Our maize trial station needs a small self-driving field rover that runs between the rows, surveys the plants and moves a light marking or weeding tool over the soil ahead of it.
Our own workshop will build and maintain it.

1. One rover, with no series to follow. Everything we don't already own may cost €2,500.
2. The free lane is 350 mm wide, and nothing may stick out further. Height is 350 mm at most. Length is 700 mm at most with the tool stowed, to fit our transport crate. One person lifts it: 8.5 kg at most, unloaded.
3. It drives on soft soil and 15 % slopes, over 20 mm clods and 10 mm hollows, with 40 mm of ground clearance standing loaded. It does 1 m/s on the level and turns on the spot.
4. It runs 45 minutes at an average of 75 W. Our chargers take three-cell lithium packs, 11.1 V. A pack change in the field takes five minutes at most.
5. It carries 1 kg of extra instruments, and a 0.2 kg tool on a 6 mm hexagon shank. The tool reaches 40 mm to either side of the centre line, ahead of the wheels, against 3 N of drag. With the tool stowed, the rover may lean on a post at full drive without damage.
6. We supply:
   - a fanless computer, 168 x 130 x 50 mm, 1.3 kg, 19 V, 35 W, cooled through its top;
   - a laser scanner, 60 x 60 x 85 mm, with two M3 threads 51 mm apart underneath;
   - a depth camera, 90 x 25 x 25 mm, with two M3 threads 45 mm apart at its back.
7. The scanner looks out 150 to 250 mm above the soil, with its 270 degree field clear. The camera tilts from level to 25 degrees down.
8. A latching stop button cuts wheels and tool but leaves the computer on. The rover then stops within 0.5 m.
9. It works on dry, dusty days up to 35 °C, and may be parked in full sun. It doesn't work in rain.

## Design

**What the lane and the soil ask**

I budget 7.5 kg for the rover. With 1.2 kg of instruments and tool that makes 8.7 kg, or 85 N. On soft soil I take a rolling resistance of 0.2, so a 15 % slope needs 0.35 x 85 = 30 N.

Four wheels would each carry 21 N; six carry 14 N and sink less. I take six, on tyres 126 mm across the spikes and 60 mm wide, at a track of 240 mm. That makes 300 mm over the tyres. Steered wheels would turn more gently, but they need extra actuators and kingpins, and the money is short. Skid steering turns on the spot with the six drive motors alone.

Each wheel then needs 30 / 6 x 0.063 m = 0.31 N m on the slope. A 25 mm brushed gearmotor at 47:1 is rated at 0.37 N m, and its 203 rpm without load gives 1.34 m/s. Turning is harder. With a friction of 0.6, the four end wheels resist with 4 x 0.6 x 14 N x 150 mm = 5 N m. Six wheels at 120 mm from the centre line must supply that, 7 N or 0.44 N m each, and rolling resistance adds 0.18 N m. This is over the rating, so it's allowed for seconds only. The bridges limit each motor to 0.8 N m. I wrap the end tyres in tape so that they slip more easily, which should bring a turn down to about 0.5 N m.

**Six wheels that follow the ground**

A rigid frame would hang wheels in the air over every clod. Arms that trail along the lane would need their own room beside the motors. I turn the arms crosswise, so that each one holds its motor between its two side bars and the gearbox's face sits inside the rim. The price is that the wheel leans as the arm swings.

The arm is bent from one 2 mm S355 blank. It swings 8 degrees down and 16 up, which moves the wheel 13 mm down and 26 mm up. The pivot lies 15 mm above the axle, so that the strut keeps most of its lever as the wheel rises.

The struts are bought oil dampers for toy cars, which are cheap and adjustable. Computer and battery lie at the rear, so the springs differ: 2.4, 3.5 and 4.5 N/mm from front to rear. Each is squeezed 6.5 mm at rest, which gives 15.5, 23 and 29 N. The lever of 41 to 92 mm turns that into 7, 10 and 13 N at the wheels, before the weight of wheel and arm. Threaded collars trim the stance.

The wheel hangs on the gearbox's own 4 mm shaft. A loaded rear wheel at 20 N, 21 mm outside the start of the shaft's flat, gives 420 N mm. In a turn, 12 N of side friction at a radius of 63 mm can add 756. Over 5.2 mm³ that makes about 225 MPa, reversing, and without the notch at the flat. Fatigue has to be worked out, and may call for a bearing of the wheel's own. The gearbox's plain bush, without a seal, will wear first in dust, and must get a felt ring.

**A frame that holds the battery**

45 minutes at 75 W take 56 Wh. A 5 Ah pack holds 55.5, so I choose 6 Ah, 66.6 Wh. On the deck it would raise the weight and take the instruments' room. A channel of 2 mm aluminium, 90 mm wide and 37 mm high, holds it under the deck, with the drive board ahead of it. The pack slides out at the rear behind a door with two screws. Channel and 3 mm deck in steel would add about 1.2 kg and bring the rover to 8.7 kg, so both are 5052 aluminium.

For one rover, no mould pays. Sheet parts are laser-cut, and bent where needed. Brackets, the tool's arms and most housings are printed in PETG. The rims and the control case are sintered in PA12, which needs no support. Hubs, shoulder shafts and the wrist pin are turned.

**Instruments at the right height**

On the top plate the scanner would look out at about 277 mm, which is too high. I put it on the deck behind the tool servos, where its beam runs at about 204 mm, over servos and strut mounts. Computer and camera stand in its blind sector.

The computer lies flat, because on its long edge it would add 80 mm and break the height limit. Four gap pads, squeezed to 2.5 mm, lead its heat into the aluminium top plate. If all 35 W go that way, they cost 35 x 0.0025 / (5 x 0.00448) = 4 K. I estimate 74 °C for the plate in full sun, which is too near PETG's softening point. The computer's tray and the camera's foot are therefore ASA. Metal that hot also burns a hand, so an open ASA guard must cover the plate and the computer's sides; what it costs in cooling has to be worked out.

**A tool arm that folds across the nose**

A cross slide would expose a rail to dust and give no reach forward. An arm with a second servo at its elbow would carry that servo's weight out front. A five-bar linkage keeps both servos on the frame: shoulders 74 mm apart, upper arms of 82 mm and forearms of 110 mm. The wrist reaches 182 mm ahead of the shoulders. Left pointing forward it would make the rover about 715 mm long, so it folds across the nose.

All its axes are upright, so the servos carry no weight. In the working area the forearms stand nearly square to each other, and neither carries much more than the tool's drag. The lever at a shoulder is at most 82 mm: 3 N x 82 mm = 0.25 N m, against a rated 0.46. Two 6800 bearings per shoulder, 36 mm apart, take the tilting moment.

At full drive the wheels push with at most 6 x 0.8 / 0.063 = 76 N. Folded, each upper arm lies against a buttress on the bracket, and a rest stops the wrist after 1.5 mm, before it passes dead centre. The push so bypasses the servo gears.

**Power, cables and stopping**

A 20 A fuse feeds the drives and a 7.5 A fuse the computer's branch. The stop button puts the bridges to sleep and drops a relay, which lays the drive rail on a brake resistor; relay and resistor aren't in the model yet. The servos are cut with that rail. The computer stays on. Stopping from 1.3 m/s in 0.3 m takes 2.8 m/s², or 25 N over six wheels.

Motor leads hang in slack loops inboard of the tyres and plug in through windows in the channel's walls. Switch and fuses are reached through a window in the deck.

**Building and servicing it**

Yokes, battery tray, drive board and converter are fitted to the open channel first, then the arms with their motors, and the arm bracket. The deck follows with scanner and cases on it, then struts, tool arm, computer, top plate and wheels. A motor comes out downward with its arm in place. Unplugged and unscrewed, the deck lifts off with all that it carries.

**Check against the brief**

- Cost: not costed; the parts must be priced against the €2,500 before release. Skid steering, toy-car dampers, laser-cut sheet and prints serve it.
- Width: met, 300 of 350 mm standing, and about 330 with both wheels of an axle fully raised. Height: met, 303 of 350 mm with the camera raised and level. Length: met, 583 of 700 mm folded, and just under 600 with the stop button's leads.
- Mass: 7.5 kg estimated without the parts that the model still lacks, to be weighed with them; the limit leaves them 1 kg.
- Clods and hollows: to be tested. With the tool fitted and 1 kg of instruments just behind the scanner, about 18 mm of upward travel remain at the front wheels, so a 20 mm clod brings them onto their buffers and lifts the body a little. Downward, at least 11 mm remain.
- Ground clearance: about 43 mm with that load, to be measured and trimmed at the collars once guard and brakes are on, but missed under the tool. It falls to about 26 mm if the body bottoms on its buffers.
- Slope: 0.31 N m, or 0.35 at 95 N, against a rated 0.37; to be tested on soil. Speed: about 1.15 m/s at the level's 0.18 N m, against 1; to be tested. Turning: over the rating, so the controller must limit its length; how far has to be worked out.
- Run time: met on paper, with 84 % of the pack used. The pack suits the chargers. Changing time: to be tested.
- Instrument load and tool weight: met, with 10 N on the 3 mm deck, and 2 N x 182 / 36 = 10 N on each shoulder bearing. The wrist pin takes the hexagon shank.
- Tool reach: met, 40 mm to both sides at 138 mm ahead of the shoulders. Drag: met by the servos' torque; how far the printed arms bend is to be tested. Nothing lifts the tool, so it stays at soil height when stowed. Its shank must draw up through the wrist pin and lock with the tool 40 mm clear of the soil. The room then left under the pin, about 23 mm with the rover loaded, has to be checked against the tool's head, and the loop of the servos' cable, close behind the folded wrist, has to be kept out of the shank's way; is it enough for the station to raise the tool by hand? The elbows have no encoders, so play there goes unseen.
- Leaning on a post: the wrist's rest takes 76 N, but a buttress, which ends 31 mm from the shoulder, up to 76 x 77 / 31 = 190 N from a push at the elbow; to be tested. A hit at full speed is harder, and isn't covered.
- Supplied instruments: sizes and threads met, the computer's cooling open. Scan height: met, 204 mm, about 196 loaded, within 150 to 250, with a clear field. Camera tilt: met, 0 to 30 degrees against 25.
- Stop: about 0.3 m estimated against 0.5, to be tested once the resistor is worked out. There is no holding brake, so it may creep on a slope, and there the need is missed. At the 8.5 kg limit plus 1.2 kg of load, or 95 N, spring-applied brakes, let off by the drive rail, must hold 0.15 x 95 = 14 N at the wheels; their room, weight, current and price have to be worked out.
- Sun and dust: to be tested. The computer's top reaches 74 + 4 = 78 °C; the station has to say whether it may, or the plate needs a shade. Cases and motors aren't sealed.

The model that follows still lacks the guard, the brakes, the stop relay, its resistor, the felt rings and the shank's higher lock. It can't be released without all of these, nor before the motor shafts' fatigue is worked out and the station has said whether raising the tool by hand is enough and whether its computer may reach 78 °C.

design.py (build123d, millimetres) builds the pieces and their assembly, and ends with product, the parts list, where each made piece names the folder of its shop programs. Part 1 of 4:

FILE: design.py
"""Six-wheeled, skid-steered rover for maize rows, with a five-bar tool arm folded across its nose.

The nose points to -y. Left is -x and right is +x. The origin is on the floor under the middle axle.
"""

import functools
import math

from build123d import *


UP, DOWN, FRONT, REAR, LEFT, RIGHT = (0, 0, 1), (0, 0, -1), (0, -1, 0), (0, 1, 0), (-1, 0, 0), (1, 0, 0)
SIDES = (-1, 1)
ON_FLOOR = (Align.CENTER, Align.CENTER, Align.MIN)
HANGING = (Align.CENTER, Align.CENTER, Align.MAX)

# Fasteners
CLEAR = {2: 2.4, 2.5: 2.9, 3: 3.4, 4: 4.5}
TAP_DRILL = {3: 2.5, 4: 3.3}
CLINCH_HOLE = {3: 4.2, 4: 5.4}
CAP_HEAD = {2: (3.8, 2, 1.5), 2.5: (4.5, 2.5, 2), 3: (5.5, 3, 2.5), 4: (7, 4, 3)}  # across, high, key
BUTTON_HEAD = {3: (5.7, 1.65, 2), 4: (7.6, 2.2, 2.5)}
NUT_FLATS = {3: 5.5, 4: 7, 10: 16}
NUT_SLOT, NUT_SLOT_END, NUT_H = 5.8, 3.4, 2.4  # a trap for an M3 nut: its width, and its reach past the screw
WASHER = {3: (3.2, 7, 0.5), 4: (4.3, 9, 0.8), 10: (10.5, 20, 2), 12: (13, 24, 2.5)}
COUNTERBORE = 6.4  # for an M3 cap head
LOOSE = 4  # an M3 hole in which a piece can be shifted into line
PILOT = 2.3  # for 2.9 tapping screws
BEARING_BORE, BEARING_D, BEARING_W, BEARING_LIP = 10, 19, 5, 17  # 6800-2RS
LEAD_IN = 0.4
PLUG_GRIP = 0.04  # a plug is so much wider than its socket
GLUE_GAP = 0.1  # on the diameter of a bonded seat, which is drilled to size in the print
BEARING_SEAT, JOURNAL, ABUTMENT = BEARING_D + 0.04, BEARING_BORE - 0.02, 12.6  # the seat is milled to size, with room for epoxy
DRILL_POINT = 0.3  # height of a 118 degree point, per diameter
SEAM = 0.4  # width and depth of a seam in a bought case

# Sheet metal
SHEET, BEND_R = 2, 2
BEND_OUT = BEND_R + SHEET

# Running gear
AXLE_Z, AXLE_PITCH, TRACK = 63, 150, 240
AXLES = (-AXLE_PITCH, 0, AXLE_PITCH)
CORNERS = [(side, y) for y in AXLES for side in SIDES]
PIVOT_X, PIVOT_Z, PIVOT_D = 28, 78, 4  # above the motor, so that the strut keeps its lever as the wheel rises
DROOP, BUMP = 8, 16  # degrees of swing

# Wheel
TYRE_W, BEAD_R, BEAD_W = 60, 35, 50
CARCASS_R, LUG_R, SPIKE_R = 57, 60, 63
LUGS, LUG_W, LUG_SWEEP = 18, 9, 28
SPIKES = ((7, SPIKE_R), (22, 62))  # from the tyre's middle, radius of the tip
WRAP_W, WRAP_R, WRAP_T = 53, 62, 0.4
RIM_WALL, RIM_FLANGE_R, RIM_WEB, RIM_WINDOWS = 2.5, 38, 4, 6
HUB_FLATS, HUB_L, HUB_HEX_L, HUB_D = 12, 20, 5, 11.8  # 12 mm hexagon wheel seat
HUB_SET_Z, HUB_SET_ANGLES = 4.5, (0, 120)  # one set screw on the flat and one on the round
HUB_X = TRACK / 2 - HUB_L

# Gearmotor, 25D: two M3 at 17, boss 7, shaft 4 with a flat
MOTOR_X, MOTOR_D, MOTOR_L, GEARBOX_L, ENCODER_L = 96, 25, 66, 21, 14
MOTOR_SCREWS, MOTOR_BOSS, MOTOR_SHAFT, MOTOR_SHAFT_L, MOTOR_FLAT = 17, 7, 4, 12.5, 1.5

# Swing arm, yoke and saddle, measured from the motor's axis under the pivot
ARM_W, ARM_H, ARM_EYE_R, ARM_TAPER = 34, 26, 8, 26
ARM_L, PIVOT_RISE = MOTOR_X - PIVOT_X + SHEET, PIVOT_Z - AXLE_Z
BUSH_D, BUSH_L, BUSH_FLANGE_D, BUSH_FLANGE_T, BUSH_BORE = 6, 3.5, 9, 0.6, 4.1
YOKE_W, YOKE_R = 40, 8
YOKE_SCREWS = [(x, y) for x in (-15, 15) for y in (-8, 8)]
SADDLE_L, SADDLE_LEG, SADDLE_BRIDGE, SADDLE_DROP, EAR_T, EAR_R = 19, 4, 5, 6, 4, 5

# Strut: a model car's oil damper inside a spring. Its body is measured down from the upper eye, its rod up from the lower eye
STRUT_TOP_X, STRUT_TOP_Z, STRUT_FOOT_X, STRUT_FOOT_Z = 67, 143, 69, 88
STRUT_LEAN = math.degrees(math.atan2(STRUT_FOOT_X - STRUT_TOP_X, STRUT_TOP_Z - STRUT_FOOT_Z))
EYE_X, EYE_Z = STRUT_FOOT_X - PIVOT_X, STRUT_FOOT_Z - AXLE_Z


def strut_length(swing):
    """Eye to eye, with the arm raised by so many degrees."""
    eye = Vector(PIVOT_X, PIVOT_Z) + Vector(EYE_X, EYE_Z - PIVOT_RISE).rotate(Axis.Z, swing)
    return (Vector(STRUT_TOP_X, STRUT_TOP_Z) - eye).length


STRUT_OPEN, STRUT_L, STRUT_SHUT = strut_length(-DROOP), strut_length(0), strut_length(BUMP)
LUG_D, LUG_T, LUG_GAP, EYE_BUSH_D, EYE_BUSH_BORE = 8, 6.5, 7.6, 4.5, 3.05
BARREL_D, BARREL_END, BARREL_THREAD, BARREL_PITCH = 11, 32, (7, 20), 0.75
STRUT_BORE, BORE_TOP, GLAND_AT, ROD_D, PISTON_H = 8, 6.5, 27.5, 3, 2  # 2.2 stay over the piston when the buffer touches
SEAT_D, SPIGOT_D, COLLAR_SEAT, COLLAR_T, FOOT_SEAT, FOOT_SEAT_T = 16, 12.2, 17, 2.5, 7.5, 1.5
BUFFER_D, BUFFER_T = 9, 3
FOOT_TOP = round(STRUT_SHUT - BARREL_END - BUFFER_T, 1)
PISTON_AT = round(STRUT_OPEN - GLAND_AT, 1)
# Wire and active coils: 2.4, 3.5 and 4.5 N/mm. The rover stands level on 9, 12 and 15 N a wheel, which rise all the way to 15, 21 and 27 N at the buffers
SPRINGS = {"Front": (1.5, 6), "Middle": (1.6, 5.5), "Rear": (1.7, 5.5)}
SPRING_FREE, SPRING_L = 37, round(STRUT_L - FOOT_SEAT - COLLAR_SEAT, 2)
MOUNT_W, MOUNT_NOSE_W, MOUNT_R, MOUNT_TOP, MOUNT_IN, MOUNT_GRIP, EYE_GRIP = 30, 26, 7.5, 6.5, 24, 6, 7.5
MOUNT_SCREW_X, MOUNT_SCREW_Y = 50, 10
MOUNT_SLOT = (6, 1.6, 1)  # blind, so that the roof is printed as one bridge

# Frame channel and deck
DECK_Z, DECK_W, DECK_L, DECK_T, DECK_R, GRID, DECK_HOLE = 130, 120, 380, 3, 5, 10, 4
DECK_NOTCH, DECK_NOTCH_W = 4, 18  # room for the struts' collars
CHANNEL_Z, CHANNEL_W, CHANNEL_CORNER, BATTERY_GATE = 90, 90, 7, 52
CHANNEL_H = DECK_Z - DECK_T - CHANNEL_Z
FLOOR_Z, UNDER_DECK = CHANNEL_Z + SHEET, DECK_Z - DECK_T
YOKE_H = CHANNEL_Z - PIVOT_Z
STANDOFF_X, CARRIER_ROW, DECK_ROWS, RISER_ROWS = 30, -180, (-80, -30), (120, 180)
STANDOFFS = [(s * STANDOFF_X, y) for y in (CARRIER_ROW, *DECK_ROWS, *RISER_ROWS) for s in SIDES]
HEX_FLATS, STANDOFF_L, POST_L, STUD_L, MAST_L, THREAD_DEPTH = 6, CHANNEL_H - SHEET, 52.5, 8, 28, 9
FRONT_POSTS = [(s * 50, -70) for s in SIDES]
GROMMET_HOLE, GROMMET_BORE, GROMMET_Z, GROMMET_GATE = 12, 9, 119, 8  # each seat is open to the wall's top edge
CONTROL_GROMMET, HARNESS_GROMMET, STOP_GROMMET = -89, 50, 80
WALL_GROMMETS = [(-1, HARNESS_GROMMET), (1, CONTROL_GROMMET), (1, HARNESS_GROMMET), (1, STOP_GROMMET)]
HATCH, HATCH_Y, HATCH_R, TRIM = (44, 44), -65, 5, 1.2  # the window in the deck over switch and fuses

# Supply, inside the channel
BATTERY = (46, 140, 30)
BATTERY_Y, BATTERY_FLOOR, BATTERY_WALL, BATTERY_END, BATTERY_PLAY = 61, 3, 2.5, 7, 0.6  # the pack stands 11 out of the channel, to be gripped
SLIDE_H, SLIDE_LIP, SLIDE_LAND, SLIDE_MOUTH, SLIDE_FLARE = 34.5, 2.5, 0.8, 10, (1.3, 2.2)  # the flare is sideways, and up and down
SLIDE_SCREWS = [(s * 15, y) for s in SIDES for y in (72, 120)]
SOCKET, SOCKET_SCREWS, SOCKET_Z = (16, 8.5), 25, 16  # XT60E panel socket
DOOR_H, DOOR_WALL, DOOR_SCREW_X, DOOR_SCREW_Z = 40, 6.5, 32, 20
DOOR_PAD, DOOR_PAD_T = 3.5, 5  # foam as squeezed, and as cut
DOOR_T = BATTERY_Y + BATTERY[1] + DOOR_PAD + DOOR_WALL - DECK_L / 2
BOOST, BOOST_AT, BOOST_SCREWS, BOOST_LIFT, TAB_T = (32, 46, 18), (-23, 4), 56, 6, 3
BOOST_POSTS = [(BOOST_AT[0], BOOST_AT[1] + e * BOOST_SCREWS / 2) for e in SIDES]

# Drive board, and what stands on it, from its middle
DRIVE_BOARD, DRIVE_Y, DRIVE_LIFT, BOARD_T, STANDOFF_ROOM = (84, 138), -105, 8, 1.6, 9
DRIVE_HOLES = [(s * 36, y) for s in SIDES for y in (-64, 14, 64)]
DRIVE_POSTS, DRIVE_TOP = [(x, DRIVE_Y + y) for x, y in DRIVE_HOLES], CHANNEL_Z + DRIVE_LIFT + BOARD_T
MOTOR_ROWS, MOTOR_SOCKET, MOTOR_PLUG, PLUG_WINDOW = (-30, 2, -14), (12.6, 9.9, 7.4), (9.8, 8, 6.2), (12, 12)  # Micro-Fit 2 x 3; front, middle and rear motor
BRIDGE, BRIDGE_X, BRIDGE_LIFT, BRIDGE_ROWS, PIN_PITCH = (17.8, 15.2), 20, 2.5, 12.7, 2.54  # a carrier on two rows of seven pins, beside each motor's socket
PLUG_WINDOW_Z = DRIVE_TOP + 5.4
SWITCH_AT, SWITCH_BODY, SWITCH_LEGS, SWITCH_LEG_D = (11, 37), (15, 20, 16), (8, 13), 2.6
FUSE_LEGS, FUSE_LEG_D = (9.9, 3.4), 1.8
SOCKET_PEG, SOCKET_PEG_D, PACK_PINS, PACK_PIN_D = 4.6, 3, 7.2, 2.7  # a motor socket's peg, from the edge; the XT60's pins
FUSE_X, FUSES = -10, {"Main fuse": (27, 20), "Branch fuse": (36, 7.5), "Charge fuse": (45, 5)}  # row and amperes
PACK_INLET, BOOST_OUTLET, CHARGE_INLET, SERVO_OUTLET, SERVO_DATA, STOP_INLET = (16, 52.5), (-28, 38), (-12.5, 55.5), (2.5, 56), (28.5, 53), (28.5, 40)
DRIVE_HEADER, LOOM_HEADER = (0, -62), (22, -50)

# Five-bar arm
SHOULDER_X, SHOULDER_Y, UPPER_ARM, FOREARM = 37, -232, 82, 110
SHOULDER_ANGLE, SHOULDER_LIMIT = {-1: 20, 1: 34}, 85  # degrees ahead of square: as folded, and at the most
WRIST_REST, WRIST_REST_W = 1.5, 16  # a nose so far behind the folded wrist keeps it ahead of dead centre
BUTTRESS, BUTTRESS_Z, BUTTRESS_GAP = (20, 31), 104, 0.1  # each folded upper arm lies against one, so far from its shaft, and a bump spares the servo's gears
ARM_CROOK = 27  # the elbow lies so many degrees ahead of the arm's straight part
UPPER_Z, UPPER_T, UPPER_W, UPPER_BOSS_T, UPPER_BOSS_R, UPPER_SWEEP_R = 92, 16, 24, 8.7, 17.5, 50
CLAMP_GAP, CAP_L, CAP_SCREW_Y, CAP_GRIP, SHAFT_FLAT = 1, 15, 8.3, 6, 4
FORE_Z, FORE_T, FORE_W, FORE_END_R = 86, 12, 26, 15
FORE_UNDER = {-1: (-4, 30, 38, 0), 1: (9, 20, 30, 12)}  # rise of the wrist eye's underside, its ramp's ends from the wrist, and how much further they lie at the rear edge
FORE_OVER, FORE_EDGE = {-1: (-5, 32, 40), 1: (9, 26, 36)}, 1  # the same for the top, whose ramp is square; the edges' chamfer
ELBOW_D, ELBOW_L, ELBOW_THREAD_L, SLEEVE_D, SLEEVE_FLANGE_D = 12, 25, 16, 16, 22  # ISO 7379 shoulder screw
WRIST_SOCKET, WRIST_HEAD_T, WRIST_THREAD_L, KEEPER_R, KEEPER_ANGLE = 6, 1.2, 10, 12.4, 30
UPPER_TOP = UPPER_Z + UPPER_T
WRIST_TOP = FORE_Z + FORE_T + FORE_OVER[1][0]
WRIST_EYE_TOP, WRIST_EYE_D, WRIST_FLANGE_D, WRIST_FLANGE_T = FORE_Z + FORE_T + FORE_OVER[-1][0], 14, 20, 1.2  # the spacer's flange and sleeve
WRIST_SLEEVE_L = WRIST_EYE_TOP - FORE_Z - FORE_UNDER[-1][0] + 0.2
WRIST_SPACER_L = WRIST_TOP - BEARING_W - WRIST_EYE_TOP
WRIST_GRIP = WRIST_TOP - WRIST_EYE_TOP + WRIST_SLEEVE_L
CARRIER_T, CARRIER_W, CARRIER_NOSE_W, CARRIER_FRONT, CARRIER_CORNER, CARRIER_REAR = 8, 116, 60, -252, -237, -172
CARRIER_BOSS_D, CARRIER_BOSS_H, HORN_ROOM = 28, 8, 23.5
CARRIER_TOP = DECK_Z + CARRIER_T
BRACKET_W, BRACKET_T, SHELF_Z, SHELF_T, SHELF_R, RIB_X, RIB_T, RIB_SCREW_Y, RIB_SCREW_SUNK = 112, 6, 83, 8, 14, 14, 4.5, -231, 3.4
SHELF_WINDOW, SHELF_WINDOW_Y, RIB_HOLLOW_Y = (22, 21), -217, -216
DOWEL_D, DOWEL_L, DOWEL_Y, DOWEL_SUNK, DOWEL_SLIP, DOWEL_DEPTH = 4, 12, -208, 7, 4.04, 5.6  # two dowels set the upper bearings over the lower ones
DOWELS = [(s * RIB_X, DOWEL_Y - SHOULDER_Y) for s in SIDES]
BRACKET_SCREWS = [(s * x, z) for s in SIDES for x, z in ((6.5, 103), (24, 116))]  # in reach from the front with the arm fitted
THRUST_RING_T = UPPER_Z - SHELF_Z - SHELF_T
SERVO_TURN, SERVO_H, SERVO_W, SERVO_BODY_W, SERVO_NOSE, SERVO_TAIL, SERVO_FLANGE = 33, 35.5, 35.6, 24, 12, 38.6, 3  # MX-28: 35.6 x 50.6 x 35.5
SERVO_SCREWS = [(u, v) for u in (-15, 15) for v in (-3, 19)]
HORN_D, HORN_T, HORN_CIRCLE, SHAFT_FLANGE_T, SHAFT_COLLAR_D = 22, 3, 16, 2.5, 12  # servo horn: four M2 on a 16 circle
SHAFT_TOP = CARRIER_TOP - HORN_T
SHAFT_COLLAR_L = SHAFT_TOP - (DECK_Z - CARRIER_BOSS_H + BEARING_W) - 0.5  # the shaft hangs on the horn, clear of the upper bearing
SHAFT_L = SHAFT_TOP - (SHELF_Z + SHELF_T - BEARING_W) + 1


def elbow_of(side):
    angle = math.radians(SHOULDER_ANGLE[side])
    return Vector(side * (SHOULDER_X + UPPER_ARM * math.cos(angle)), SHOULDER_Y - UPPER_ARM * math.sin(angle))


ELBOW = {side: elbow_of(side) for side in SIDES}
CHORD = ELBOW[1] - ELBOW[-1]
WRIST = ELBOW[-1] + CHORD / 2 + CHORD.normalized().rotate(Axis.Z, -90) * math.sqrt(FOREARM**2 - CHORD.length**2 / 4)
ARM_ELBOW = Vector(UPPER_ARM, 0).rotate(Axis.Z, -ARM_CROOK)

# Lidar
LIDAR_Y, LIDAR_Z, LIDAR_W, LIDAR_BASE_H, LIDAR_FLANGE, LIDAR_H, LIDAR_BOW = -139, 142, 60, 41, 5, 85, 5
HOOD_D, HOOD_TOP_D, HOOD_SCREWS = 43, 34, [(a * 25, y) for a in SIDES for y in (-21, 25)]
LIDAR_PANEL, LIDAR_PORT, LIDAR_PORT_AT = (-16, 19, 13), (10, 10), (-22, 25)  # the panel's left, right and lower seam
LIDAR_SCREWS, LIDAR_THREAD, LIDAR_GRIP = [(s * 25.5, 0) for s in SIDES], 2.8, 5.6  # TiM5xx: two M3 at 51 in its underside
CRADLE_W, CRADLE_FOOT, CHEEK_L, CHEEK_H, CHEEK_TOP = 84, (52, 5), 24, 38, 5
CRADLE_SCREWS = [(a * 38, b * 21) for a in SIDES for b in SIDES]

# Control case and sensor case
CASE, CASE_Y, CASE_WALL, CASE_SCREWS, CASE_FOOT, CASE_SCALLOP = (74, 60, 24), 55, 2, (60, 50), 4, 4.5
CONTROL_BOARD, CONTROL_NOTCH, CONTROL_HOLES, CONTROL_Z = (68, 54), 12, (34, 44), 6
USB_Y, USB_Z, USB_PLUG = 3, 12.6, (11, 8)
ENCODER_PLUG = (11, -11.6)  # from the control board's middle
CONTROL_SOCKET, CONTROL_PLUG, CONTROL_WINDOW = (22, 7.6, 4.8), (20, 8, 3.6), (26, 13)  # JST PH, 10 poles, side entry
SENSOR_CASE, SENSOR_Y, SENSOR_SCREW_X = (70, 20, 24), 97, 30
MODULE, MODULE_X, MODULE_Z, MODULE_PAD = (13, 4, 20), 13, 1, 2  # inertial sensor and servo bus adapter, upright
MODULE_Y = SENSOR_CASE[1] / 2 - CASE_WALL - MODULE_PAD - MODULE[1] / 2
MODULES = [(s * MODULE_X, -s * MODULE_Y) for s in SIDES]
MICRO_USB, ANGLED_PLUG_H = (6.9, 1.9), 12
CASE_CORNERS = [(a * CASE_SCREWS[0] / 2, b * CASE_SCREWS[1] / 2) for a in SIDES for b in SIDES]
CASE_BOLTS = [(x, CASE_Y + y) for x, y in CASE_CORNERS]
SENSOR_BOLTS = [(s * SENSOR_SCREW_X, SENSOR_Y) for s in SIDES]
CRADLE_BOLTS = [(x, LIDAR_Y + y) for x, y in CRADLE_SCREWS]
DECK_NUTS = CRADLE_BOLTS + CASE_BOLTS + SENSOR_BOLTS  # what stands on the deck is unscrewed from above

# Computer, top plate and antennas
RISER, CABLE_LANE = (116, 14, 20), 40
TRAY_Z, TRAY, TRAY_Y, TRAY_RIB, TRAY_LIP = DECK_Z + RISER[2], (190, 148, 10), 182, 4, 7
COMPUTER, COMPUTER_Y = (168, 130, 50), 181
TRAY_PLAY, TRAY_STOP = 2, (16, 4, 3)  # the computer drops in between lips and stops after the ASA has shrunk
PORTS, PORT_Z = (-72, -56, -40, -24, 24, 40, 56, 72), 186  # on the rear face
TRAY_TOP = TRAY_Z + TRAY[2]
TRAY_POSTS = [(s * 90, y) for s in SIDES for y in (125, 245)]
PLATE_Z, PLATE, PLATE_Y, PLATE_R, PLATE_HOLE, TONGUE = TRAY_TOP + POST_L, (200, 152), 188, 7, 3.2, (70, 12)
PLATE_TOP = PLATE_Z + SHEET
PLATE_ROWS = [105 + GRID * k for k in range(16)]
PADS, PAD = [(s * 67, y) for s in SIDES for y in (140, 222)], (28, 40, 3)  # they clamp the computer and lead its heat into the top plate
STOP_Y, STOP_D, STOP_TONGUE = 272, 16, (36, 24)  # the stop button stands free at the plate's rear edge
MAST_AT, WIFI_Y, WIFI_Z = (90, 165), 205, 175

# Camera
PEDESTAL_Y, PEDESTAL_FOOT, PEDESTAL, PEDESTAL_SCREWS = 135, (50, 32, 6), (29, 26, 34), (40, 20)
FOOT_NUT_Z = 1.4
STEM, STEM_Z, STEM_SCREW_Z, CAMERA_DROP = (21, 16), 233, 241, 12
TILT_Z, TILT, TILT_MOST, KNUCKLE_R, KNUCKLE_W = 273, 22, 30, 6, 9.5
USB_C = (8.4, 2.6)
CAMERA, CAMERA_AT, CAMERA_SCREWS, CAMERA_THREAD, HEAD_T = (90, 25, 25), (-23, 17), 45, 3.6, 5  # D435: two M3 at 45, entered 3 deep
GLASS = (82, 17)


def facing(point, way):
    """A place whose z axis points along way."""
    return Plane(origin=point, z_dir=way).location


def drill(d, depth, points, way=UP):
    """Holes that go in from the points, on a face that looks along way."""
    with Locations(*[facing(p, way) for p in points]):
        Cylinder(d / 2, depth, align=HANGING, mode=Mode.SUBTRACT)


def lead_in(d, points, way=UP, size=LEAD_IN):
    """A 45 degree chamfer in the mouths of holes."""
    with Locations(*[facing(p, way) for p in points]):
        Cone(d / 2 - 0.1, d / 2 + size, size + 0.1, align=HANGING, mode=Mode.SUBTRACT)


def drilled(d, depth, point, way=UP):
    """A blind hole that ends in the drill's point."""
    drill(d, depth, [point], way)
    with Locations(facing(Vector(point) - Vector(way) * depth, -Vector(way))):
        Cone(d / 2, 0, DRILL_POINT * d, align=ON_FLOOR, mode=Mode.SUBTRACT)


def tapped(d, depth, point, way=UP):
    """A blind tapped hole, drilled 2 deeper than its thread."""
    drilled(TAP_DRILL[d], depth + 2, point, way)
    drill(d, depth, [point], way)


def outline(points, plane=Plane.XY, radius=0, rounded=None):
    """A polygon on a plane; the corners listed in rounded, or all, get the radius."""
    with BuildSketch(plane) as sketch:
        Polygon(*points, align=None)
        if radius:
            fillet([sketch.vertices().sort_by_distance(p)[0] for p in rounded or points], radius)
    return sketch.sketch


def half_section(points):
    """A turned piece's section from (diameter, z) points."""
    return outline([(d / 2, z) for d, z in points], Plane.XZ)


def both_ways(points):
    """Points and their mirror images in the first axis, as one ring."""
    return [*points, *[(u, -v) for u, v in reversed(points)]]


def both_sides(points):
    """Points and their mirror images in the second axis, as one ring."""
    return [*points, *[(-u, v) for u, v in reversed(points)]]


def hexagon(flats, z=0):
    with BuildSketch(Plane.XY.offset(z)) as sketch:
        RegularPolygon(flats / 2, 6, major_radius=False)
    return sketch.sketch


def seam(plan, z):
    """The joint between two shells of a bought case, at a height round its plan."""
    with BuildSketch(Plane.XY.offset(z)) as line:
        add(plan)
        offset(amount=-SEAM, mode=Mode.SUBTRACT)
    extrude(line.sketch, SEAM, dir=UP, mode=Mode.SUBTRACT)


def screw_heads(d, points, way=UP):
    """Sunk screws of a bought case: the gap round each head, and its socket."""
    for point in points:
        with BuildSketch(Plane(origin=point, z_dir=way)) as head:
            Circle(d / 2 + SEAM)
            Circle(d / 2, mode=Mode.SUBTRACT)
            RegularPolygon(d / 4, 6)
        extrude(head.sketch, -0.8, mode=Mode.SUBTRACT)


def bent_u(width, height, plane):
    """The section of a U of sheet: web on the plane's x axis, legs along its y axis."""
    with BuildSketch(plane) as sketch:
        Rectangle(width, height, align=(Align.CENTER, Align.MIN))
        fillet(sketch.vertices().group_by(Axis.Y)[0], BEND_OUT)
        with Locations((0, SHEET + height)):
            RectangleRounded(width - 2 * SHEET, 2 * height, BEND_R, mode=Mode.SUBTRACT)
    return sketch.sketch


# Frame


def wall_openings(side):
    """The grommets' seats and the motor plugs' windows in one wall: along y, and up from the channel's underside."""
    seats = [(y, GROMMET_Z - CHANNEL_Z) for s, y in WALL_GROMMETS if s == side]
    with BuildSketch() as openings:
        with Locations(*seats):
            Circle(GROMMET_HOLE / 2)
            Rectangle(GROMMET_GATE, GROMMET_HOLE, align=(Align.CENTER, Align.MIN))
        with Locations(*[(DRIVE_Y + y, PLUG_WINDOW_Z - CHANNEL_Z) for y in MOTOR_ROWS]):
            RectangleRounded(*PLUG_WINDOW, 1)
    return openings.sketch


def make_frame_channel():
    with BuildPart() as channel:
        extrude(bent_u(CHANNEL_W, CHANNEL_H, Plane.XZ), DECK_L / 2 - CHANNEL_CORNER, both=True)
        extrude(bent_u(DECK_L, CHANNEL_H, Plane.YZ), CHANNEL_W / 2 - CHANNEL_CORNER, both=True)
        with Locations((0, DECK_L / 2, 0)):
            Box(BATTERY_GATE, 2 * CHANNEL_CORNER, CHANNEL_H, align=ON_FLOOR, mode=Mode.SUBTRACT)
        drill(CLEAR[3], SHEET, STANDOFFS + [(x, axle + y) for axle in AXLES for x, y in YOKE_SCREWS], DOWN)
        drill(CLINCH_HOLE[3], SHEET, DRIVE_POSTS + BOOST_POSTS + SLIDE_SCREWS, DOWN)
        for side in SIDES:
            extrude(Plane.YZ.offset(side * CHANNEL_W / 2) * wall_openings(side), SHEET, both=True, mode=Mode.SUBTRACT)
        drill(CLINCH_HOLE[4], SHEET, [(x, -DECK_L / 2, z - CHANNEL_Z) for x, z in BRACKET_SCREWS], FRONT)
        drill(CLINCH_HOLE[3], SHEET, [(s * DOOR_SCREW_X, DECK_L / 2, DOOR_SCREW_Z) for s in SIDES], REAR)
    return channel.part


def make_pivot_yoke():
    with BuildPart() as yoke:
        extrude(bent_u(YOKE_W, YOKE_H + YOKE_R, Plane(origin=(0, 0, YOKE_H), x_dir=REAR, z_dir=LEFT)), PIVOT_X + YOKE_R, both=True)
        fillet(yoke.edges().filter_by(Axis.Y).group_by(Axis.Z)[0], YOKE_R)
        drill(PIVOT_D, YOKE_W, [(s * PIVOT_X, YOKE_W / 2, 0) for s in SIDES], REAR)
        drill(CLINCH_HOLE[3], SHEET, [(x, y, YOKE_H) for x, y in YOKE_SCREWS])
    return yoke.part


def make_deck():
    grid = [(x, y) for x in range(GRID - DECK_W // 2, DECK_W // 2, GRID) for y in range(GRID - DECK_L // 2, DECK_L // 2, GRID)]
    grid = [(x, y) for x, y in grid if all(math.hypot(x - a, y - b) > CLINCH_HOLE[3] / 2 + DECK_HOLE + 1 for a, b in DECK_NUTS)
            and (abs(x) > HATCH[0] / 2 + DECK_HOLE or abs(y - HATCH_Y) > HATCH[1] / 2 + DECK_HOLE)]
    with BuildPart() as deck:
        with BuildSketch():
            RectangleRounded(DECK_W, DECK_L, DECK_R)
            with Locations(*[(side * DECK_W / 2, y) for side, y in CORNERS]):
                RectangleRounded(2 * DECK_NOTCH, DECK_NOTCH_W, 2, mode=Mode.SUBTRACT)
            with Locations(*grid):
                Circle(DECK_HOLE / 2, mode=Mode.SUBTRACT)
            with Locations(*DECK_NUTS):
                Circle(CLINCH_HOLE[3] / 2, mode=Mode.SUBTRACT)
            with Locations((0, HATCH_Y)):
                RectangleRounded(*HATCH, HATCH_R, mode=Mode.SUBTRACT)
        extrude(amount=DECK_T)
    return deck.part


def make_edge_trim():
    """A rubber channel round the deck's window; its origin lies in the middle of the sheet."""
    with BuildPart() as trim:
        with BuildSketch():
            RectangleRounded(*HATCH, HATCH_R)
        extrude(amount=DECK_T / 2, both=True)
        with BuildSketch(Plane.XY.offset(DECK_T / 2), Plane.XY.offset(-DECK_T / 2 - TRIM)):
            RectangleRounded(*[size + 3 for size in HATCH], HATCH_R + 1.5)
        extrude(amount=TRIM)
        with BuildSketch():
            RectangleRounded(*[size - 2 * TRIM for size in HATCH], HATCH_R - TRIM)
        extrude(amount=DECK_T, both=True, mode=Mode.SUBTRACT)
    return trim.part


def hex_pillar(length, stud=0):
    """Hexagon bar tapped M3 at its foot, with a stud or a second tapped hole at its head."""
    with BuildPart() as pillar:
        extrude(hexagon(HEX_FLATS), length)
        tapped(3, THREAD_DEPTH, (0, 0, 0), DOWN)
        if stud:
            revolve(half_section([(0, length + stud), *stud_profile(length, stud), (0, length)]))
        else:
            tapped(3, THREAD_DEPTH, (0, 0, length))
    return pillar.part


RELIEF_D, RELIEF_W = 2.3, 1.1  # behind an M3 thread


def stud_profile(root, length):
    """An M3 stud from its tip back to the shoulder at root."""
    return [(2.2, root + length), (3, root + length - 0.4), (3, root + RELIEF_W), (RELIEF_D, root + RELIEF_W), (RELIEF_D, root)]


def make_standoff():
    return hex_pillar(STANDOFF_L)


def make_post():
    return hex_pillar(POST_L, STUD_L)


def make_antenna_mast():
    return hex_pillar(MAST_L)


# Swing arm and wheel


def arm_cheek():
    """A side bar of the swing arm: level beside the motor, and cranked up to the pivot."""
    pivot, knees = Vector(0, PIVOT_RISE), [Vector(ARM_TAPER, e * ARM_H / 2) for e in SIDES]
    tangents = [pivot + (knee - pivot).normalized().rotate(Axis.Z, e * math.degrees(math.acos(ARM_EYE_R / (knee - pivot).length))) * ARM_EYE_R for e, knee in zip(SIDES, knees)]
    with BuildSketch() as cheek:
        with BuildLine():
            Polyline(tangents[0], knees[0], (ARM_L, -ARM_H / 2), (ARM_L, ARM_H / 2), knees[1], tangents[1])
            ThreePointArc(tangents[1], pivot - (ARM_EYE_R, 0), tangents[0])
        make_face()
    return cheek.sketch


def make_swing_arm():
    with BuildPart() as arm:
        extrude(bent_u(ARM_W, ARM_L + ARM_EYE_R, Plane(origin=(ARM_L, 0, 0), x_dir=REAR, z_dir=UP)), ARM_H, both=True)
        extrude(Plane.XZ * arm_cheek(), ARM_W, both=True, mode=Mode.INTERSECT)
        drill(BUSH_D, ARM_W, [(0, ARM_W / 2, PIVOT_RISE)], REAR)
        drill(CLINCH_HOLE[3], ARM_W, [(EYE_X, ARM_W / 2, 0)], REAR)
        drill(MOTOR_BOSS + 0.2, SHEET, [(ARM_L, 0, 0)], RIGHT)
        drill(CLEAR[3], SHEET, [(ARM_L, 0, s * MOTOR_SCREWS / 2) for s in SIDES], RIGHT)
    return arm.part


BUSH_PROFILE = [(BUSH_D - 0.6, BUSH_L), (BUSH_D + 0.06, BUSH_L - 0.6), (BUSH_D + 0.06, 0), (BUSH_FLANGE_D, 0), (BUSH_FLANGE_D, -BUSH_FLANGE_T)]


def make_pivot_bush():
    with BuildPart() as bush:
        revolve(half_section([(BUSH_BORE, BUSH_L), *BUSH_PROFILE, (BUSH_BORE, -BUSH_FLANGE_T)]))
    return bush.part


def make_saddle():
    """Straddles the swing arm and carries the strut's lower eye, which is its origin."""
    seat = ARM_H / 2 - EYE_Z
    with BuildPart() as saddle:
        with BuildSketch(Plane.YZ) as section:
            Polygon(*both_sides([(ARM_W / 2 + SADDLE_LEG, -EYE_Z - SADDLE_DROP), (ARM_W / 2 + SADDLE_LEG, seat + 2), (ARM_W / 2 + 1, seat + SADDLE_BRIDGE)]), align=None)
            Polygon(*both_sides([(ARM_W / 2 + 1, -EYE_Z - SADDLE_DROP), (ARM_W / 2, 1 - EYE_Z - SADDLE_DROP), (ARM_W / 2, seat)]), align=None, mode=Mode.SUBTRACT)
        extrude(amount=SADDLE_L / 2, both=True)
        with BuildSketch(Plane.XZ):
            Polygon(*both_sides([(SADDLE_L / 2, seat + 1), (SADDLE_L / 2, -4), (EAR_R * 0.76, EAR_R * 0.64)]), align=None)
            Circle(EAR_R)
        extrude(amount=LUG_GAP / 2 + EAR_T, both=True)
        with Locations((0, 0, seat + SADDLE_BRIDGE)):
            Box(SADDLE_L, LUG_GAP, EYE_Z, align=ON_FLOOR, mode=Mode.SUBTRACT)
        drill(3.2, ARM_W, [(0, ARM_W / 2, 0)], REAR)
        drill(LOOSE, 2 * ARM_W, [(0, ARM_W, -EYE_Z)], REAR)
    return saddle.part


HUB_PROFILE = [(HUB_D - 1, 0), (HUB_D, 0.5), (HUB_D, HUB_L - HUB_HEX_L)]
HUB_SET_WAYS = [Vector(LEFT).rotate(Axis.Z, angle) for angle in HUB_SET_ANGLES]


def make_hub():
    with BuildPart() as hub:
        extrude(hexagon(HUB_FLATS, HUB_L - HUB_HEX_L), HUB_HEX_L)
        revolve(half_section([(0, 0), *HUB_PROFILE, (HUB_FLATS + 3, HUB_L - HUB_HEX_L), (HUB_FLATS + 3, HUB_L - 2), (HUB_FLATS - 1, HUB_L), (0, HUB_L)]), mode=Mode.INTERSECT)
        revolve(half_section([(0, 0), *HUB_PROFILE, (0, HUB_L - HUB_HEX_L)]))
        drill(MOTOR_SHAFT, HUB_L, [(0, 0, HUB_L)])
        lead_in(MOTOR_SHAFT, [(0, 0, 0)], DOWN, 0.3)
        for way in HUB_SET_WAYS:
            drill(3, HUB_D / 2, [way * HUB_D / 2 + (0, 0, HUB_SET_Z)], way)
    return hub.part


def make_rim():
    inner, edge = BEAD_R - RIM_WALL, BEAD_W / 2
    with BuildPart() as rim:
        revolve(outline([(inner, -edge), (BEAD_R - 1, -edge), (BEAD_R, 1 - edge), (BEAD_R, edge), (RIM_FLANGE_R, edge), (RIM_FLANGE_R, edge + 2), (inner, edge + 2),
                         (inner, RIM_WEB), (0, RIM_WEB), (0, -HUB_HEX_L), (10, -HUB_HEX_L), (13, 0), (inner, 0)], Plane.XZ))
        with PolarLocations(22, RIM_WINDOWS):
            Cylinder(7.5, 3 * RIM_WEB, mode=Mode.SUBTRACT)
        extrude(hexagon(HUB_FLATS + 0.2), -HUB_HEX_L, mode=Mode.SUBTRACT)
        lead_in(HUB_FLATS + 0.6, [(0, 0, -HUB_HEX_L)], DOWN, 1)
        drill(CLEAR[4], RIM_WEB, [(0, 0, RIM_WEB)])
    return rim.part


FOAM_SECTION = both_ways([(BEAD_R, 21), (45, 25.5), (50.5, 25.5), (CARCASS_R - 3, 11)])


def spike_places():
    """The place of the tip for each spike: two on every lug, the two rows of lugs half a pitch apart."""
    sweep = math.tan(math.radians(LUG_SWEEP))
    return [Rot(0, 0, (k + (side < 0) / 2) * 360 / LUGS - math.degrees((a - SPIKES[0][0]) * sweep / LUG_R)) * facing((r, 0, side * a), RIGHT)
            for k in range(LUGS) for side in SIDES for a, r in SPIKES]


def spikes(mode):
    with Locations(*spike_places()):
        Cone(2.1, 1.2, 5, align=HANGING, mode=mode)


def make_tyre():
    half, sweep = TYRE_W / 2, math.tan(math.radians(LUG_SWEEP))
    carcass = both_ways([(BEAD_R, BEAD_W / 2), (RIM_FLANGE_R + 0.5, BEAD_W / 2), (45, half - 1), (CARCASS_R - 3, half - 1), (CARCASS_R, 12)])
    tread = both_ways([(48, 20), (48, half), (LUG_R - 2.5, half), (LUG_R, 12)])
    lugs = []
    for side in SIDES:
        ends = [((SPIKES[0][0] - a) * sweep, side * a) for a in (0.5, half + 1)]
        with BuildPart() as lug:
            revolve(outline(tread, Plane.XZ, 4, tread[2:6]))
            extrude(outline([(t - LUG_W / 2, a) for t, a in ends] + [(t + LUG_W / 2, a) for t, a in ends[::-1]], Plane.YZ), SPIKE_R, dir=RIGHT, mode=Mode.INTERSECT)
        lugs.append(lug.part)
    with BuildPart() as tyre:
        revolve(outline(carcass, Plane.XZ, 5, carcass[2:8]))
        add([Rot(0, 0, (k + (side < 0) / 2) * 360 / LUGS) * lug for side, lug in zip(SIDES, lugs) for k in range(LUGS)])
        spikes(Mode.ADD)
        revolve(outline(FOAM_SECTION, Plane.XZ), mode=Mode.SUBTRACT)
    return tyre.part


def make_tyre_foam():
    with BuildPart() as foam:
        revolve(outline(FOAM_SECTION, Plane.XZ))
    return foam.part


def make_tread_wrap():
    """Tape wound over the spikes, whose tips come through it."""
    inside = both_ways([(WRAP_R - 1.6, WRAP_W / 2), (WRAP_R, 12)])
    with BuildPart() as wrap:
        revolve(outline(inside + [(r + WRAP_T, a) for r, a in reversed(inside)], Plane.XZ))
        spikes(Mode.SUBTRACT)
    return wrap.part


def make_gearmotor():
    """The gearbox's face is at z = 0; the motor and its capped encoder lie behind it."""
    can = ENCODER_L - MOTOR_L
    with BuildPart() as motor:
        revolve(half_section([(MOTOR_SHAFT + 0.06, 2.5), (MOTOR_BOSS, 2.5), (MOTOR_BOSS, 0), (MOTOR_D, 0), (MOTOR_D, -GEARBOX_L), (MOTOR_D - 0.6, -GEARBOX_L), (MOTOR_D - 0.6, can),
                              (MOTOR_D, can), (MOTOR_D, 1 - MOTOR_L), (MOTOR_D - 2, -MOTOR_L), (0, -MOTOR_L), (0, -8), (MOTOR_SHAFT + 0.06, -8)]))
        drill(3, 6, [(s * MOTOR_SCREWS / 2, 0, 0) for s in SIDES])
    return motor.part


def make_gearmotor_shaft():
    with BuildPart() as shaft:
        revolve(half_section([(0, -7.9), (MOTOR_SHAFT - 0.02, -7.9), (MOTOR_SHAFT - 0.02, MOTOR_SHAFT_L - 0.3), (MOTOR_SHAFT - 0.6, MOTOR_SHAFT_L), (0, MOTOR_SHAFT_L)]))
        with Locations((-MOTOR_FLAT, 0, 3)):
            Box(1, MOTOR_SHAFT, MOTOR_SHAFT_L, align=(Align.MAX, Align.CENTER, Align.MIN), mode=Mode.SUBTRACT)
    return shaft.part


# Strut


def damper_eye():
    Cylinder(LUG_D / 2, LUG_T, rotation=(90, 0, 0))
    drill(EYE_BUSH_D + 0.05, LUG_GAP, [(0, LUG_GAP / 2, 0)], REAR)


def make_damper_body():
    with BuildPart() as body:
        revolve(half_section([(0, -2.5), (6, -2.5), (6, -4.5), (BARREL_D - 2, -5), (BARREL_D, -6), (BARREL_D, 0.5 - BARREL_END), (BARREL_D - 1, -BARREL_END),
                              (ROD_D + 0.05, -BARREL_END), (ROD_D + 0.05, -GLAND_AT), (STRUT_BORE, -GLAND_AT), (STRUT_BORE, -BORE_TOP), (0, -BORE_TOP)]))
        damper_eye()
    return body.part


def make_damper_rod():
    """The lower eye with the spring's cup, the rod and the piston."""
    with BuildPart() as rod:
        revolve(half_section([(0, 2.5), (6, 2.5), (6, FOOT_SEAT - FOOT_SEAT_T), (SEAT_D, FOOT_SEAT - FOOT_SEAT_T), (SEAT_D, FOOT_SEAT), (SPIGOT_D, FOOT_SEAT), (SPIGOT_D, FOOT_TOP - 0.5),
                              (SPIGOT_D - 1, FOOT_TOP), (ROD_D, FOOT_TOP), (ROD_D, PISTON_AT), (STRUT_BORE - 0.1, PISTON_AT), (STRUT_BORE - 0.1, PISTON_AT + PISTON_H), (0, PISTON_AT + PISTON_H)]))
        damper_eye()
    return rod.part


def make_spring_collar():
    """Screws onto the barrel and trims the rover's stance. The spring bears on z = 0."""
    with BuildPart() as collar:
        revolve(half_section([(BARREL_D, -1.5), (SPIGOT_D - 0.4, -1.5), (SPIGOT_D, -1), (SPIGOT_D, 0), (SEAT_D, 0), (SEAT_D, COLLAR_T - 0.4), (SEAT_D - 0.8, COLLAR_T), (BARREL_D, COLLAR_T)]))
    return collar.part


def make_strut_spring(axle):
    return ring(SEAT_D - 2 * SPRINGS[axle][0], SEAT_D, SPRING_L)


def make_front_strut_spring():
    return make_strut_spring("Front")


def make_middle_strut_spring():
    return make_strut_spring("Middle")


def make_rear_strut_spring():
    return make_strut_spring("Rear")


def make_strut_mount():
    """Stands on the deck's edge and roofs the strut's upper eye, which is its origin. Either hexagon pocket takes the screw's head or traps its nut."""
    base, screw = DECK_Z - STRUT_TOP_Z, MOUNT_SCREW_X - STRUT_TOP_X
    side = [(-MOUNT_IN, base), (-3, base), (MOUNT_R, -4), (MOUNT_R, MOUNT_TOP), (-10, MOUNT_TOP), (-MOUNT_IN, -3)]
    plan = both_ways([(-MOUNT_IN, MOUNT_W / 2), (-13, MOUNT_W / 2), (-6, MOUNT_NOSE_W / 2), (MOUNT_R - 2, MOUNT_NOSE_W / 2), (MOUNT_R, MOUNT_NOSE_W / 2 - 2)])
    pocket = both_sides([(BARREL_D / 2 + 0.7, base), (BARREL_D / 2 + 0.7, -5.6), (LUG_GAP / 2, -3.2), (LUG_GAP / 2, LUG_D / 2 + 0.6)])
    with BuildPart() as mount:
        extrude(outline(side, Plane.XZ, MOUNT_R - 2.5, side[2:5]), MOUNT_W / 2, both=True)
        extrude(outline(plan), -base, both=True, mode=Mode.INTERSECT)
        extrude(outline(pocket, Plane.YZ.offset(-8)), 20, dir=RIGHT, mode=Mode.SUBTRACT)
        with Locations((-2, 0, MOUNT_TOP)):
            Box(*MOUNT_SLOT, align=HANGING, mode=Mode.SUBTRACT)
        drill(3.2, MOUNT_W, [(0, MOUNT_W / 2, 0)], REAR)
        for e in SIDES:
            extrude(facing((0, e * EYE_GRIP, 0), (0, e, 0)) * hexagon(NUT_SLOT), MOUNT_W / 2, mode=Mode.SUBTRACT)
        drill(CLEAR[3], MOUNT_GRIP, [(screw, e * MOUNT_SCREW_Y, base) for e in SIDES], DOWN)
        drill(COUNTERBORE, MOUNT_TOP - base - MOUNT_GRIP, [(screw, e * MOUNT_SCREW_Y, MOUNT_TOP) for e in SIDES])
    return mount.part


# Five-bar arm


def servo_place(side):
    """A servo's axis on the deck's plane, its nose turned outward."""
    return Pos(side * SHOULDER_X, SHOULDER_Y) * Rot(0, 0, side * SERVO_TURN)


SHOULDERS = [(side * SHOULDER_X, SHOULDER_Y) for side in SIDES]
SERVO_INSERTS = [tuple((servo_place(side) * Pos(u, v)).position)[:2] for side in SIDES for u, v in SERVO_SCREWS]


def make_arm_bracket():
    """Wall, two ribs, two buttresses, and the shelf with the lower bearings and the wrist's rest. The origin is under the shelf, between the shoulders."""
    wall, height, screw = -DECK_L / 2 - SHOULDER_Y, DECK_Z - SHELF_Z, RIB_SCREW_Y - SHOULDER_Y
    with BuildPart() as bracket:
        for s in SIDES:
            face = [Vector(SHOULDER_X, 0) + Vector(r, UPPER_W / 2 + BUTTRESS_GAP).rotate(Axis.Z, ARM_CROOK - SHOULDER_ANGLE[s]) for r in BUTTRESS]
            plan = [*[(p.X, p.Y) for p in face], (face[1].X, face[1].Y + 4), (BRACKET_W / 2, wall - BRACKET_T), (SHOULDER_X + 6, wall - BRACKET_T)]
            extrude(outline([(s * x, y) for x, y in plan]), BUTTRESS_Z - SHELF_Z, dir=UP)
        slope = [(wall, SHELF_T + 3), (wall - BRACKET_T - 3, SHELF_T + 3), (wall - BRACKET_T - 33, SHELF_T + 23), (wall, SHELF_T + 23)]
        extrude(outline(slope, Plane.YZ), BRACKET_W, both=True, mode=Mode.SUBTRACT)
        with BuildSketch():
            Polygon(*both_sides([(SHOULDER_X, -8), (SHOULDER_X + SHELF_R, 0), (BRACKET_W / 2, wall - BRACKET_T), (BRACKET_W / 2, wall)]), align=None)
            with Locations(*[(s * SHOULDER_X, 0) for s in SIDES]):
                Circle(SHELF_R)
            with Locations((0, WRIST.Y + FORE_W / 2 + WRIST_REST - SHOULDER_Y)):
                RectangleRounded(WRIST_REST_W, 26, 4, align=(Align.CENTER, Align.MIN))
            with Locations((0, SHELF_WINDOW_Y - SHOULDER_Y)):
                RectangleRounded(*SHELF_WINDOW, 3, mode=Mode.SUBTRACT)
        extrude(amount=SHELF_T)
        with Locations((0, wall - BRACKET_T / 2, 0)):
            Box(BRACKET_W, BRACKET_T, height, align=ON_FLOOR)
        for s in SIDES:
            rib = [(-RIB_T / 2, 0), (RIB_T / 2, 0), (RIB_T / 2, height - 16), (4.5, height - 10), (4.5, height), (-4.5, height), (-4.5, height - 10), (-RIB_T / 2, height - 16)]
            extrude(outline([(s * RIB_X + u, z) for u, z in rib], Plane.XZ.offset(5 - screw)), wall + 5 - screw, dir=REAR)
        clamps, back = UPPER_Z + UPPER_T / 2 - SHELF_Z, RIB_HOLLOW_Y - SHOULDER_Y  # the ribs are hollowed where the clamp screws go in
        hollow = [(screw - 5, SHELF_T), (back - 6, SHELF_T), (back, SHELF_T + 6), (back, clamps + 3), (screw - 5, clamps + 3 + back + 5 - screw)]
        extrude(outline(hollow, Plane.YZ), RIB_X + 5, both=True, mode=Mode.SUBTRACT)
        seats = [(s * SHOULDER_X, 0, SHELF_T) for s in SIDES]
        drill(BEARING_SEAT, BEARING_W, seats)
        drill(BEARING_LIP, SHELF_T, seats)
        lead_in(BEARING_SEAT, seats)
        drill(4, 8, [(s * RIB_X, screw, height) for s in SIDES])
        drill(DOWEL_D, DOWEL_SUNK, [(x, y, height) for x, y in DOWELS])
        lead_in(DOWEL_D, [(x, y, height) for x, y in DOWELS])
        drill(CLEAR[4], BRACKET_T, [(x, wall, z - SHELF_Z) for x, z in BRACKET_SCREWS], REAR)
    return bracket.part


def make_servo_carrier():
    """Lies on the deck's nose and the bracket's ribs, where two dowels locate it. The origin is on its underside, between the shoulders."""
    plan = both_sides([(CARRIER_NOSE_W / 2 + 4, CARRIER_FRONT - SHOULDER_Y), (CARRIER_W / 2, CARRIER_CORNER - SHOULDER_Y), (CARRIER_W / 2, CARRIER_REAR - SHOULDER_Y)])
    with BuildPart() as carrier:
        extrude(outline(plan, radius=3), CARRIER_T, dir=UP)
        with Locations(*[(s * SHOULDER_X, 0, 0) for s in SIDES]):
            Cone(CARRIER_BOSS_D / 2 - 2, CARRIER_BOSS_D / 2, CARRIER_BOSS_H, align=HANGING)
        seat_top = BEARING_W - CARRIER_BOSS_H
        with BuildPart(mode=Mode.PRIVATE) as well:
            revolve(half_section([(0, CARRIER_T), (HORN_ROOM, CARRIER_T), (HORN_ROOM, 2), (BEARING_LIP, -1.5), (BEARING_LIP, seat_top), (BEARING_SEAT, seat_top),
                                  (BEARING_SEAT, LEAD_IN - CARRIER_BOSS_H), (BEARING_SEAT + 2 * LEAD_IN, -CARRIER_BOSS_H), (0, -CARRIER_BOSS_H)]))
        with Locations(*[(s * SHOULDER_X, 0, 0) for s in SIDES]):
            add(well.part, mode=Mode.SUBTRACT)
        ribs = [(s * RIB_X, RIB_SCREW_Y - SHOULDER_Y, CARRIER_T) for s in SIDES]
        drill(LOOSE, CARRIER_T, ribs + [(s * STANDOFF_X, CARRIER_ROW - SHOULDER_Y, CARRIER_T) for s in SIDES])
        drill(COUNTERBORE + 0.4, RIB_SCREW_SUNK, ribs)
        drill(DOWEL_SLIP, DOWEL_DEPTH, DOWELS, DOWN)
        lead_in(DOWEL_SLIP, DOWELS, DOWN)
        drill(3.5, CARRIER_T - 1, [(x, y - SHOULDER_Y, CARRIER_T) for x, y in SERVO_INSERTS])
    return carrier.part


def make_servo():
    """The horn's side is down, at z = 0, and its axis is the origin."""
    flange = both_sides([(SERVO_BODY_W / 2, -SERVO_NOSE), (SERVO_W / 2, -6), (SERVO_W / 2, SERVO_TAIL - 10), (9, SERVO_TAIL)])
    case = both_sides([(SERVO_BODY_W / 2, 2 - SERVO_NOSE), (SERVO_BODY_W / 2, SERVO_TAIL - 5), (8, SERVO_TAIL - 1)])
    with BuildPart() as servo:
        extrude(outline(case, radius=1.5), SERVO_H - 1, dir=UP)
        for z in (8, SERVO_H - 9):
            seam(outline(case, radius=1.5), z)
        for z in (0, SERVO_H - 1 - SERVO_FLANGE):
            extrude(outline(flange, Plane.XY.offset(z), 2), SERVO_FLANGE, dir=UP)
        extrude(outline(case, Plane.XY.offset(SERVO_H - 1), 1.5), 1, dir=UP)
        with Locations((0, 0, SERVO_H)):
            Cylinder(1.5, 2, align=ON_FLOOR)
        drill(8.1, 6, [(0, 0, 0)], DOWN)
        drill(2.7, SERVO_H, [(u, v, SERVO_H) for u, v in SERVO_SCREWS])
        screw_heads(3.6, [(u, v, SERVO_H) for u in (-9, 9) for v in (-7, SERVO_TAIL - 8)])
        with Locations(*[(s * SERVO_BODY_W / 2, 9, SERVO_H / 2) for s in SIDES]):
            Box(6, 10, 5, mode=Mode.SUBTRACT)  # bus sockets
    return servo.part

HORN_SCREWS = [tuple(Vector(HORN_CIRCLE / 2, 0).rotate(Axis.Z, 45 + 90 * k))[:2] for k in range(4)]


def make_servo_horn():
    with BuildPart() as horn:
        revolve(half_section([(0, 0), (HORN_D, 0), (HORN_D, HORN_T - 0.2), (8, HORN_T - 0.2), (8, HORN_T + 5.9), (0, HORN_T + 5.9)]))
        drill(2, HORN_T, HORN_SCREWS, DOWN)
        drill(6, 2, [(0, 0, 0)], DOWN)
    return horn.part


SHAFT_PROFILE = [(BEARING_BORE - 1, -SHAFT_L), (JOURNAL, 0.5 - SHAFT_L), (JOURNAL, -SHAFT_COLLAR_L), (SHAFT_COLLAR_D, -SHAFT_COLLAR_L),
                 (SHAFT_COLLAR_D, -SHAFT_FLANGE_T), (HORN_D, -SHAFT_FLANGE_T)]
SHAFT_PILOT = [(5.3, 1.5), (5.96, 1.2), (5.96, 0), (HORN_D, 0)]
FLAT_FROM, FLAT_TO = UPPER_Z - SHAFT_TOP - 0.8, UPPER_TOP - SHAFT_TOP + 0.8


def make_shoulder_shaft():
    with BuildPart() as shaft:
        revolve(half_section([(0, -SHAFT_L), *SHAFT_PROFILE, *reversed(SHAFT_PILOT), (0, SHAFT_PILOT[0][1])]))
        drill(CLEAR[2], SHAFT_FLANGE_T, HORN_SCREWS)
        with Locations((-SHAFT_FLAT, 0, FLAT_FROM)):
            Box(2, BEARING_BORE, FLAT_TO - FLAT_FROM, align=(Align.MAX, Align.CENTER, Align.MIN), mode=Mode.SUBTRACT)
    return shaft.part


@functools.cache
def make_right_upper_arm():
    """The shoulder's axis is the origin; the arm runs along +x and curls forward to the elbow."""
    half, start = UPPER_W / 2, CLAMP_GAP / 2
    outer, inner = ARM_ELBOW.X + UPPER_BOSS_R, ARM_ELBOW.X - UPPER_BOSS_R
    with BuildPart() as arm:
        with BuildSketch():
            with BuildLine():
                Polyline((inner - 8, -half), (start, -half), (start, half), (outer - UPPER_SWEEP_R, half))
                TangentArc((outer - UPPER_SWEEP_R, half), (outer, ARM_ELBOW.Y), tangent=RIGHT)
                ThreePointArc((outer, ARM_ELBOW.Y), (ARM_ELBOW.X, ARM_ELBOW.Y - UPPER_BOSS_R), (inner, ARM_ELBOW.Y))
                Line((inner, ARM_ELBOW.Y), (inner, -half - 8))
                TangentArc((inner, -half - 8), (inner - 8, -half), tangent=REAR)
            make_face()
        extrude(amount=UPPER_T, dir=UP)
        chamfer([e for e in arm.edges().group_by(Axis.Z)[-1] if e.center().X > 1], 1.2)
        with Locations((0, -half - 7, 0)):
            Box(4 * UPPER_ARM, UPPER_ARM, UPPER_T - UPPER_BOSS_T, align=(Align.CENTER, Align.MAX, Align.MIN), mode=Mode.SUBTRACT)
        drill(BEARING_BORE, UPPER_T, [(0, 0, UPPER_T)])
        drill(ELBOW_D + GLUE_GAP, UPPER_T, [(ARM_ELBOW.X, ARM_ELBOW.Y, UPPER_T)])
        lead_in(ELBOW_D + GLUE_GAP, [(ARM_ELBOW.X, ARM_ELBOW.Y, UPPER_T)])
        drill(4, 9, [(start, s * CAP_SCREW_Y, UPPER_T / 2) for s in SIDES], LEFT)
    return arm.part


def make_left_upper_arm():
    with BuildPart() as arm:
        add(make_right_upper_arm())
        mirror(about=Plane.YZ, mode=Mode.REPLACE)
    return arm.part


def make_clamp_cap():
    """Bears on the shaft's flat."""
    plan = both_ways([(-CLAMP_GAP / 2, UPPER_W / 2), (-CAP_L, UPPER_W / 2)])
    with BuildPart() as cap:
        extrude(outline(plan, radius=8, rounded=plan[1:3]), UPPER_T, dir=UP)
        chamfer([e for e in cap.edges().group_by(Axis.Z)[-1] if e.center().X < -1], 1.2)
        with BuildSketch():
            Circle(BEARING_BORE / 2 + 0.1)
            Rectangle(2 * SHAFT_FLAT, UPPER_W, mode=Mode.INTERSECT)
        extrude(amount=UPPER_T, mode=Mode.SUBTRACT)
        drill(CLEAR[3], CAP_L, [(0, s * CAP_SCREW_Y, UPPER_T / 2) for s in SIDES], RIGHT)
        with BuildSketch(Plane.YZ.offset(-CAP_GRIP)):
            with Locations(*[(s * (CAP_SCREW_Y + 3), UPPER_T / 2) for s in SIDES]):
                SlotCenterToCenter(6, 6)
        extrude(amount=-CAP_L, mode=Mode.SUBTRACT)
    return cap.part


def forearm(side):
    """From the elbow at the origin along +x to the wrist, where it steps up or down. The upper one's underside is cut back at its rear edge, where the lower one comes in at full reach."""
    (under, near, far, slant), (over, crest, foot) = FORE_UNDER[side], FORE_OVER[side]
    with BuildPart() as link:
        with BuildSketch(Plane.XY.offset(-FORE_T)):
            with Locations((FOREARM / 2, 0)):
                SlotCenterToCenter(FOREARM, FORE_W)
            Circle(FORE_END_R)
        extrude(amount=3 * FORE_T)
        top = [(-FORE_W, -FORE_T), (-FORE_W, FORE_T), (FOREARM - foot, FORE_T), (FOREARM - crest, FORE_T + over), (FOREARM + FORE_W, FORE_T + over), (FOREARM + FORE_W, -FORE_T)]
        extrude(outline(top, Plane.XZ), FORE_W, both=True, mode=Mode.INTERSECT)
        chamfer([e for e in link.edges() if e.center().Z > 0 and e.bounding_box().size.X > 1 and e.bounding_box().min.Z > 0], FORE_EDGE)
        below = [(-2 * FORE_W, -FORE_T), (-2 * FORE_W, 0), (FOREARM - far, 0), (FOREARM - near, under), (FOREARM + 2 * FORE_W, under), (FOREARM + 2 * FORE_W, -FORE_T)]
        extrude(outline([(x - slant / 2, z) for x, z in below], Plane.XZ), FORE_W, dir=(slant, FORE_W, 0), both=True, mode=Mode.SUBTRACT)
        drill(SLEEVE_D, FORE_T, [(0, 0, FORE_T)])
        lead_in(SLEEVE_D, [(0, 0, FORE_T)])
    return link.part


KEEPER = Vector(FOREARM, 0) + Vector(-KEEPER_R, 0).rotate(Axis.Z, -KEEPER_ANGLE)
WRIST_EYE = (FOREARM, 0, WRIST_EYE_TOP - FORE_Z)


def make_left_forearm():
    with BuildPart() as link:
        add(forearm(-1))
        drill(WRIST_EYE_D, FORE_T, [WRIST_EYE])
        lead_in(WRIST_EYE_D, [WRIST_EYE], size=0.3)
    return link.part


def make_right_forearm():
    top = WRIST_TOP - FORE_Z
    with BuildPart() as link:
        add(forearm(1))
        drill(BEARING_SEAT, BEARING_W, [(FOREARM, 0, top)])
        drill(BEARING_LIP, FORE_T, [(FOREARM, 0, top)])
        lead_in(BEARING_SEAT, [(FOREARM, 0, top)], size=0.3)
        drill(PILOT, FORE_T - 1.5, [(KEEPER.X, KEEPER.Y, top)])
    return link.part


SLEEVE_BORE = ELBOW_D + 0.03
SLEEVE_PROFILE = [(SLEEVE_D - 0.7, -FORE_T - 0.45), (SLEEVE_D - GLUE_GAP, 0.35 - FORE_T), (SLEEVE_D - GLUE_GAP, 0), (SLEEVE_FLANGE_D, 0), (SLEEVE_FLANGE_D, 0.9)]


def make_elbow_sleeve():
    with BuildPart() as sleeve:
        revolve(half_section([(SLEEVE_BORE, SLEEVE_PROFILE[0][1]), *SLEEVE_PROFILE, (SLEEVE_BORE, SLEEVE_PROFILE[-1][1])]))
    return sleeve.part


WRIST_PIN_L = WRIST_GRIP + 7
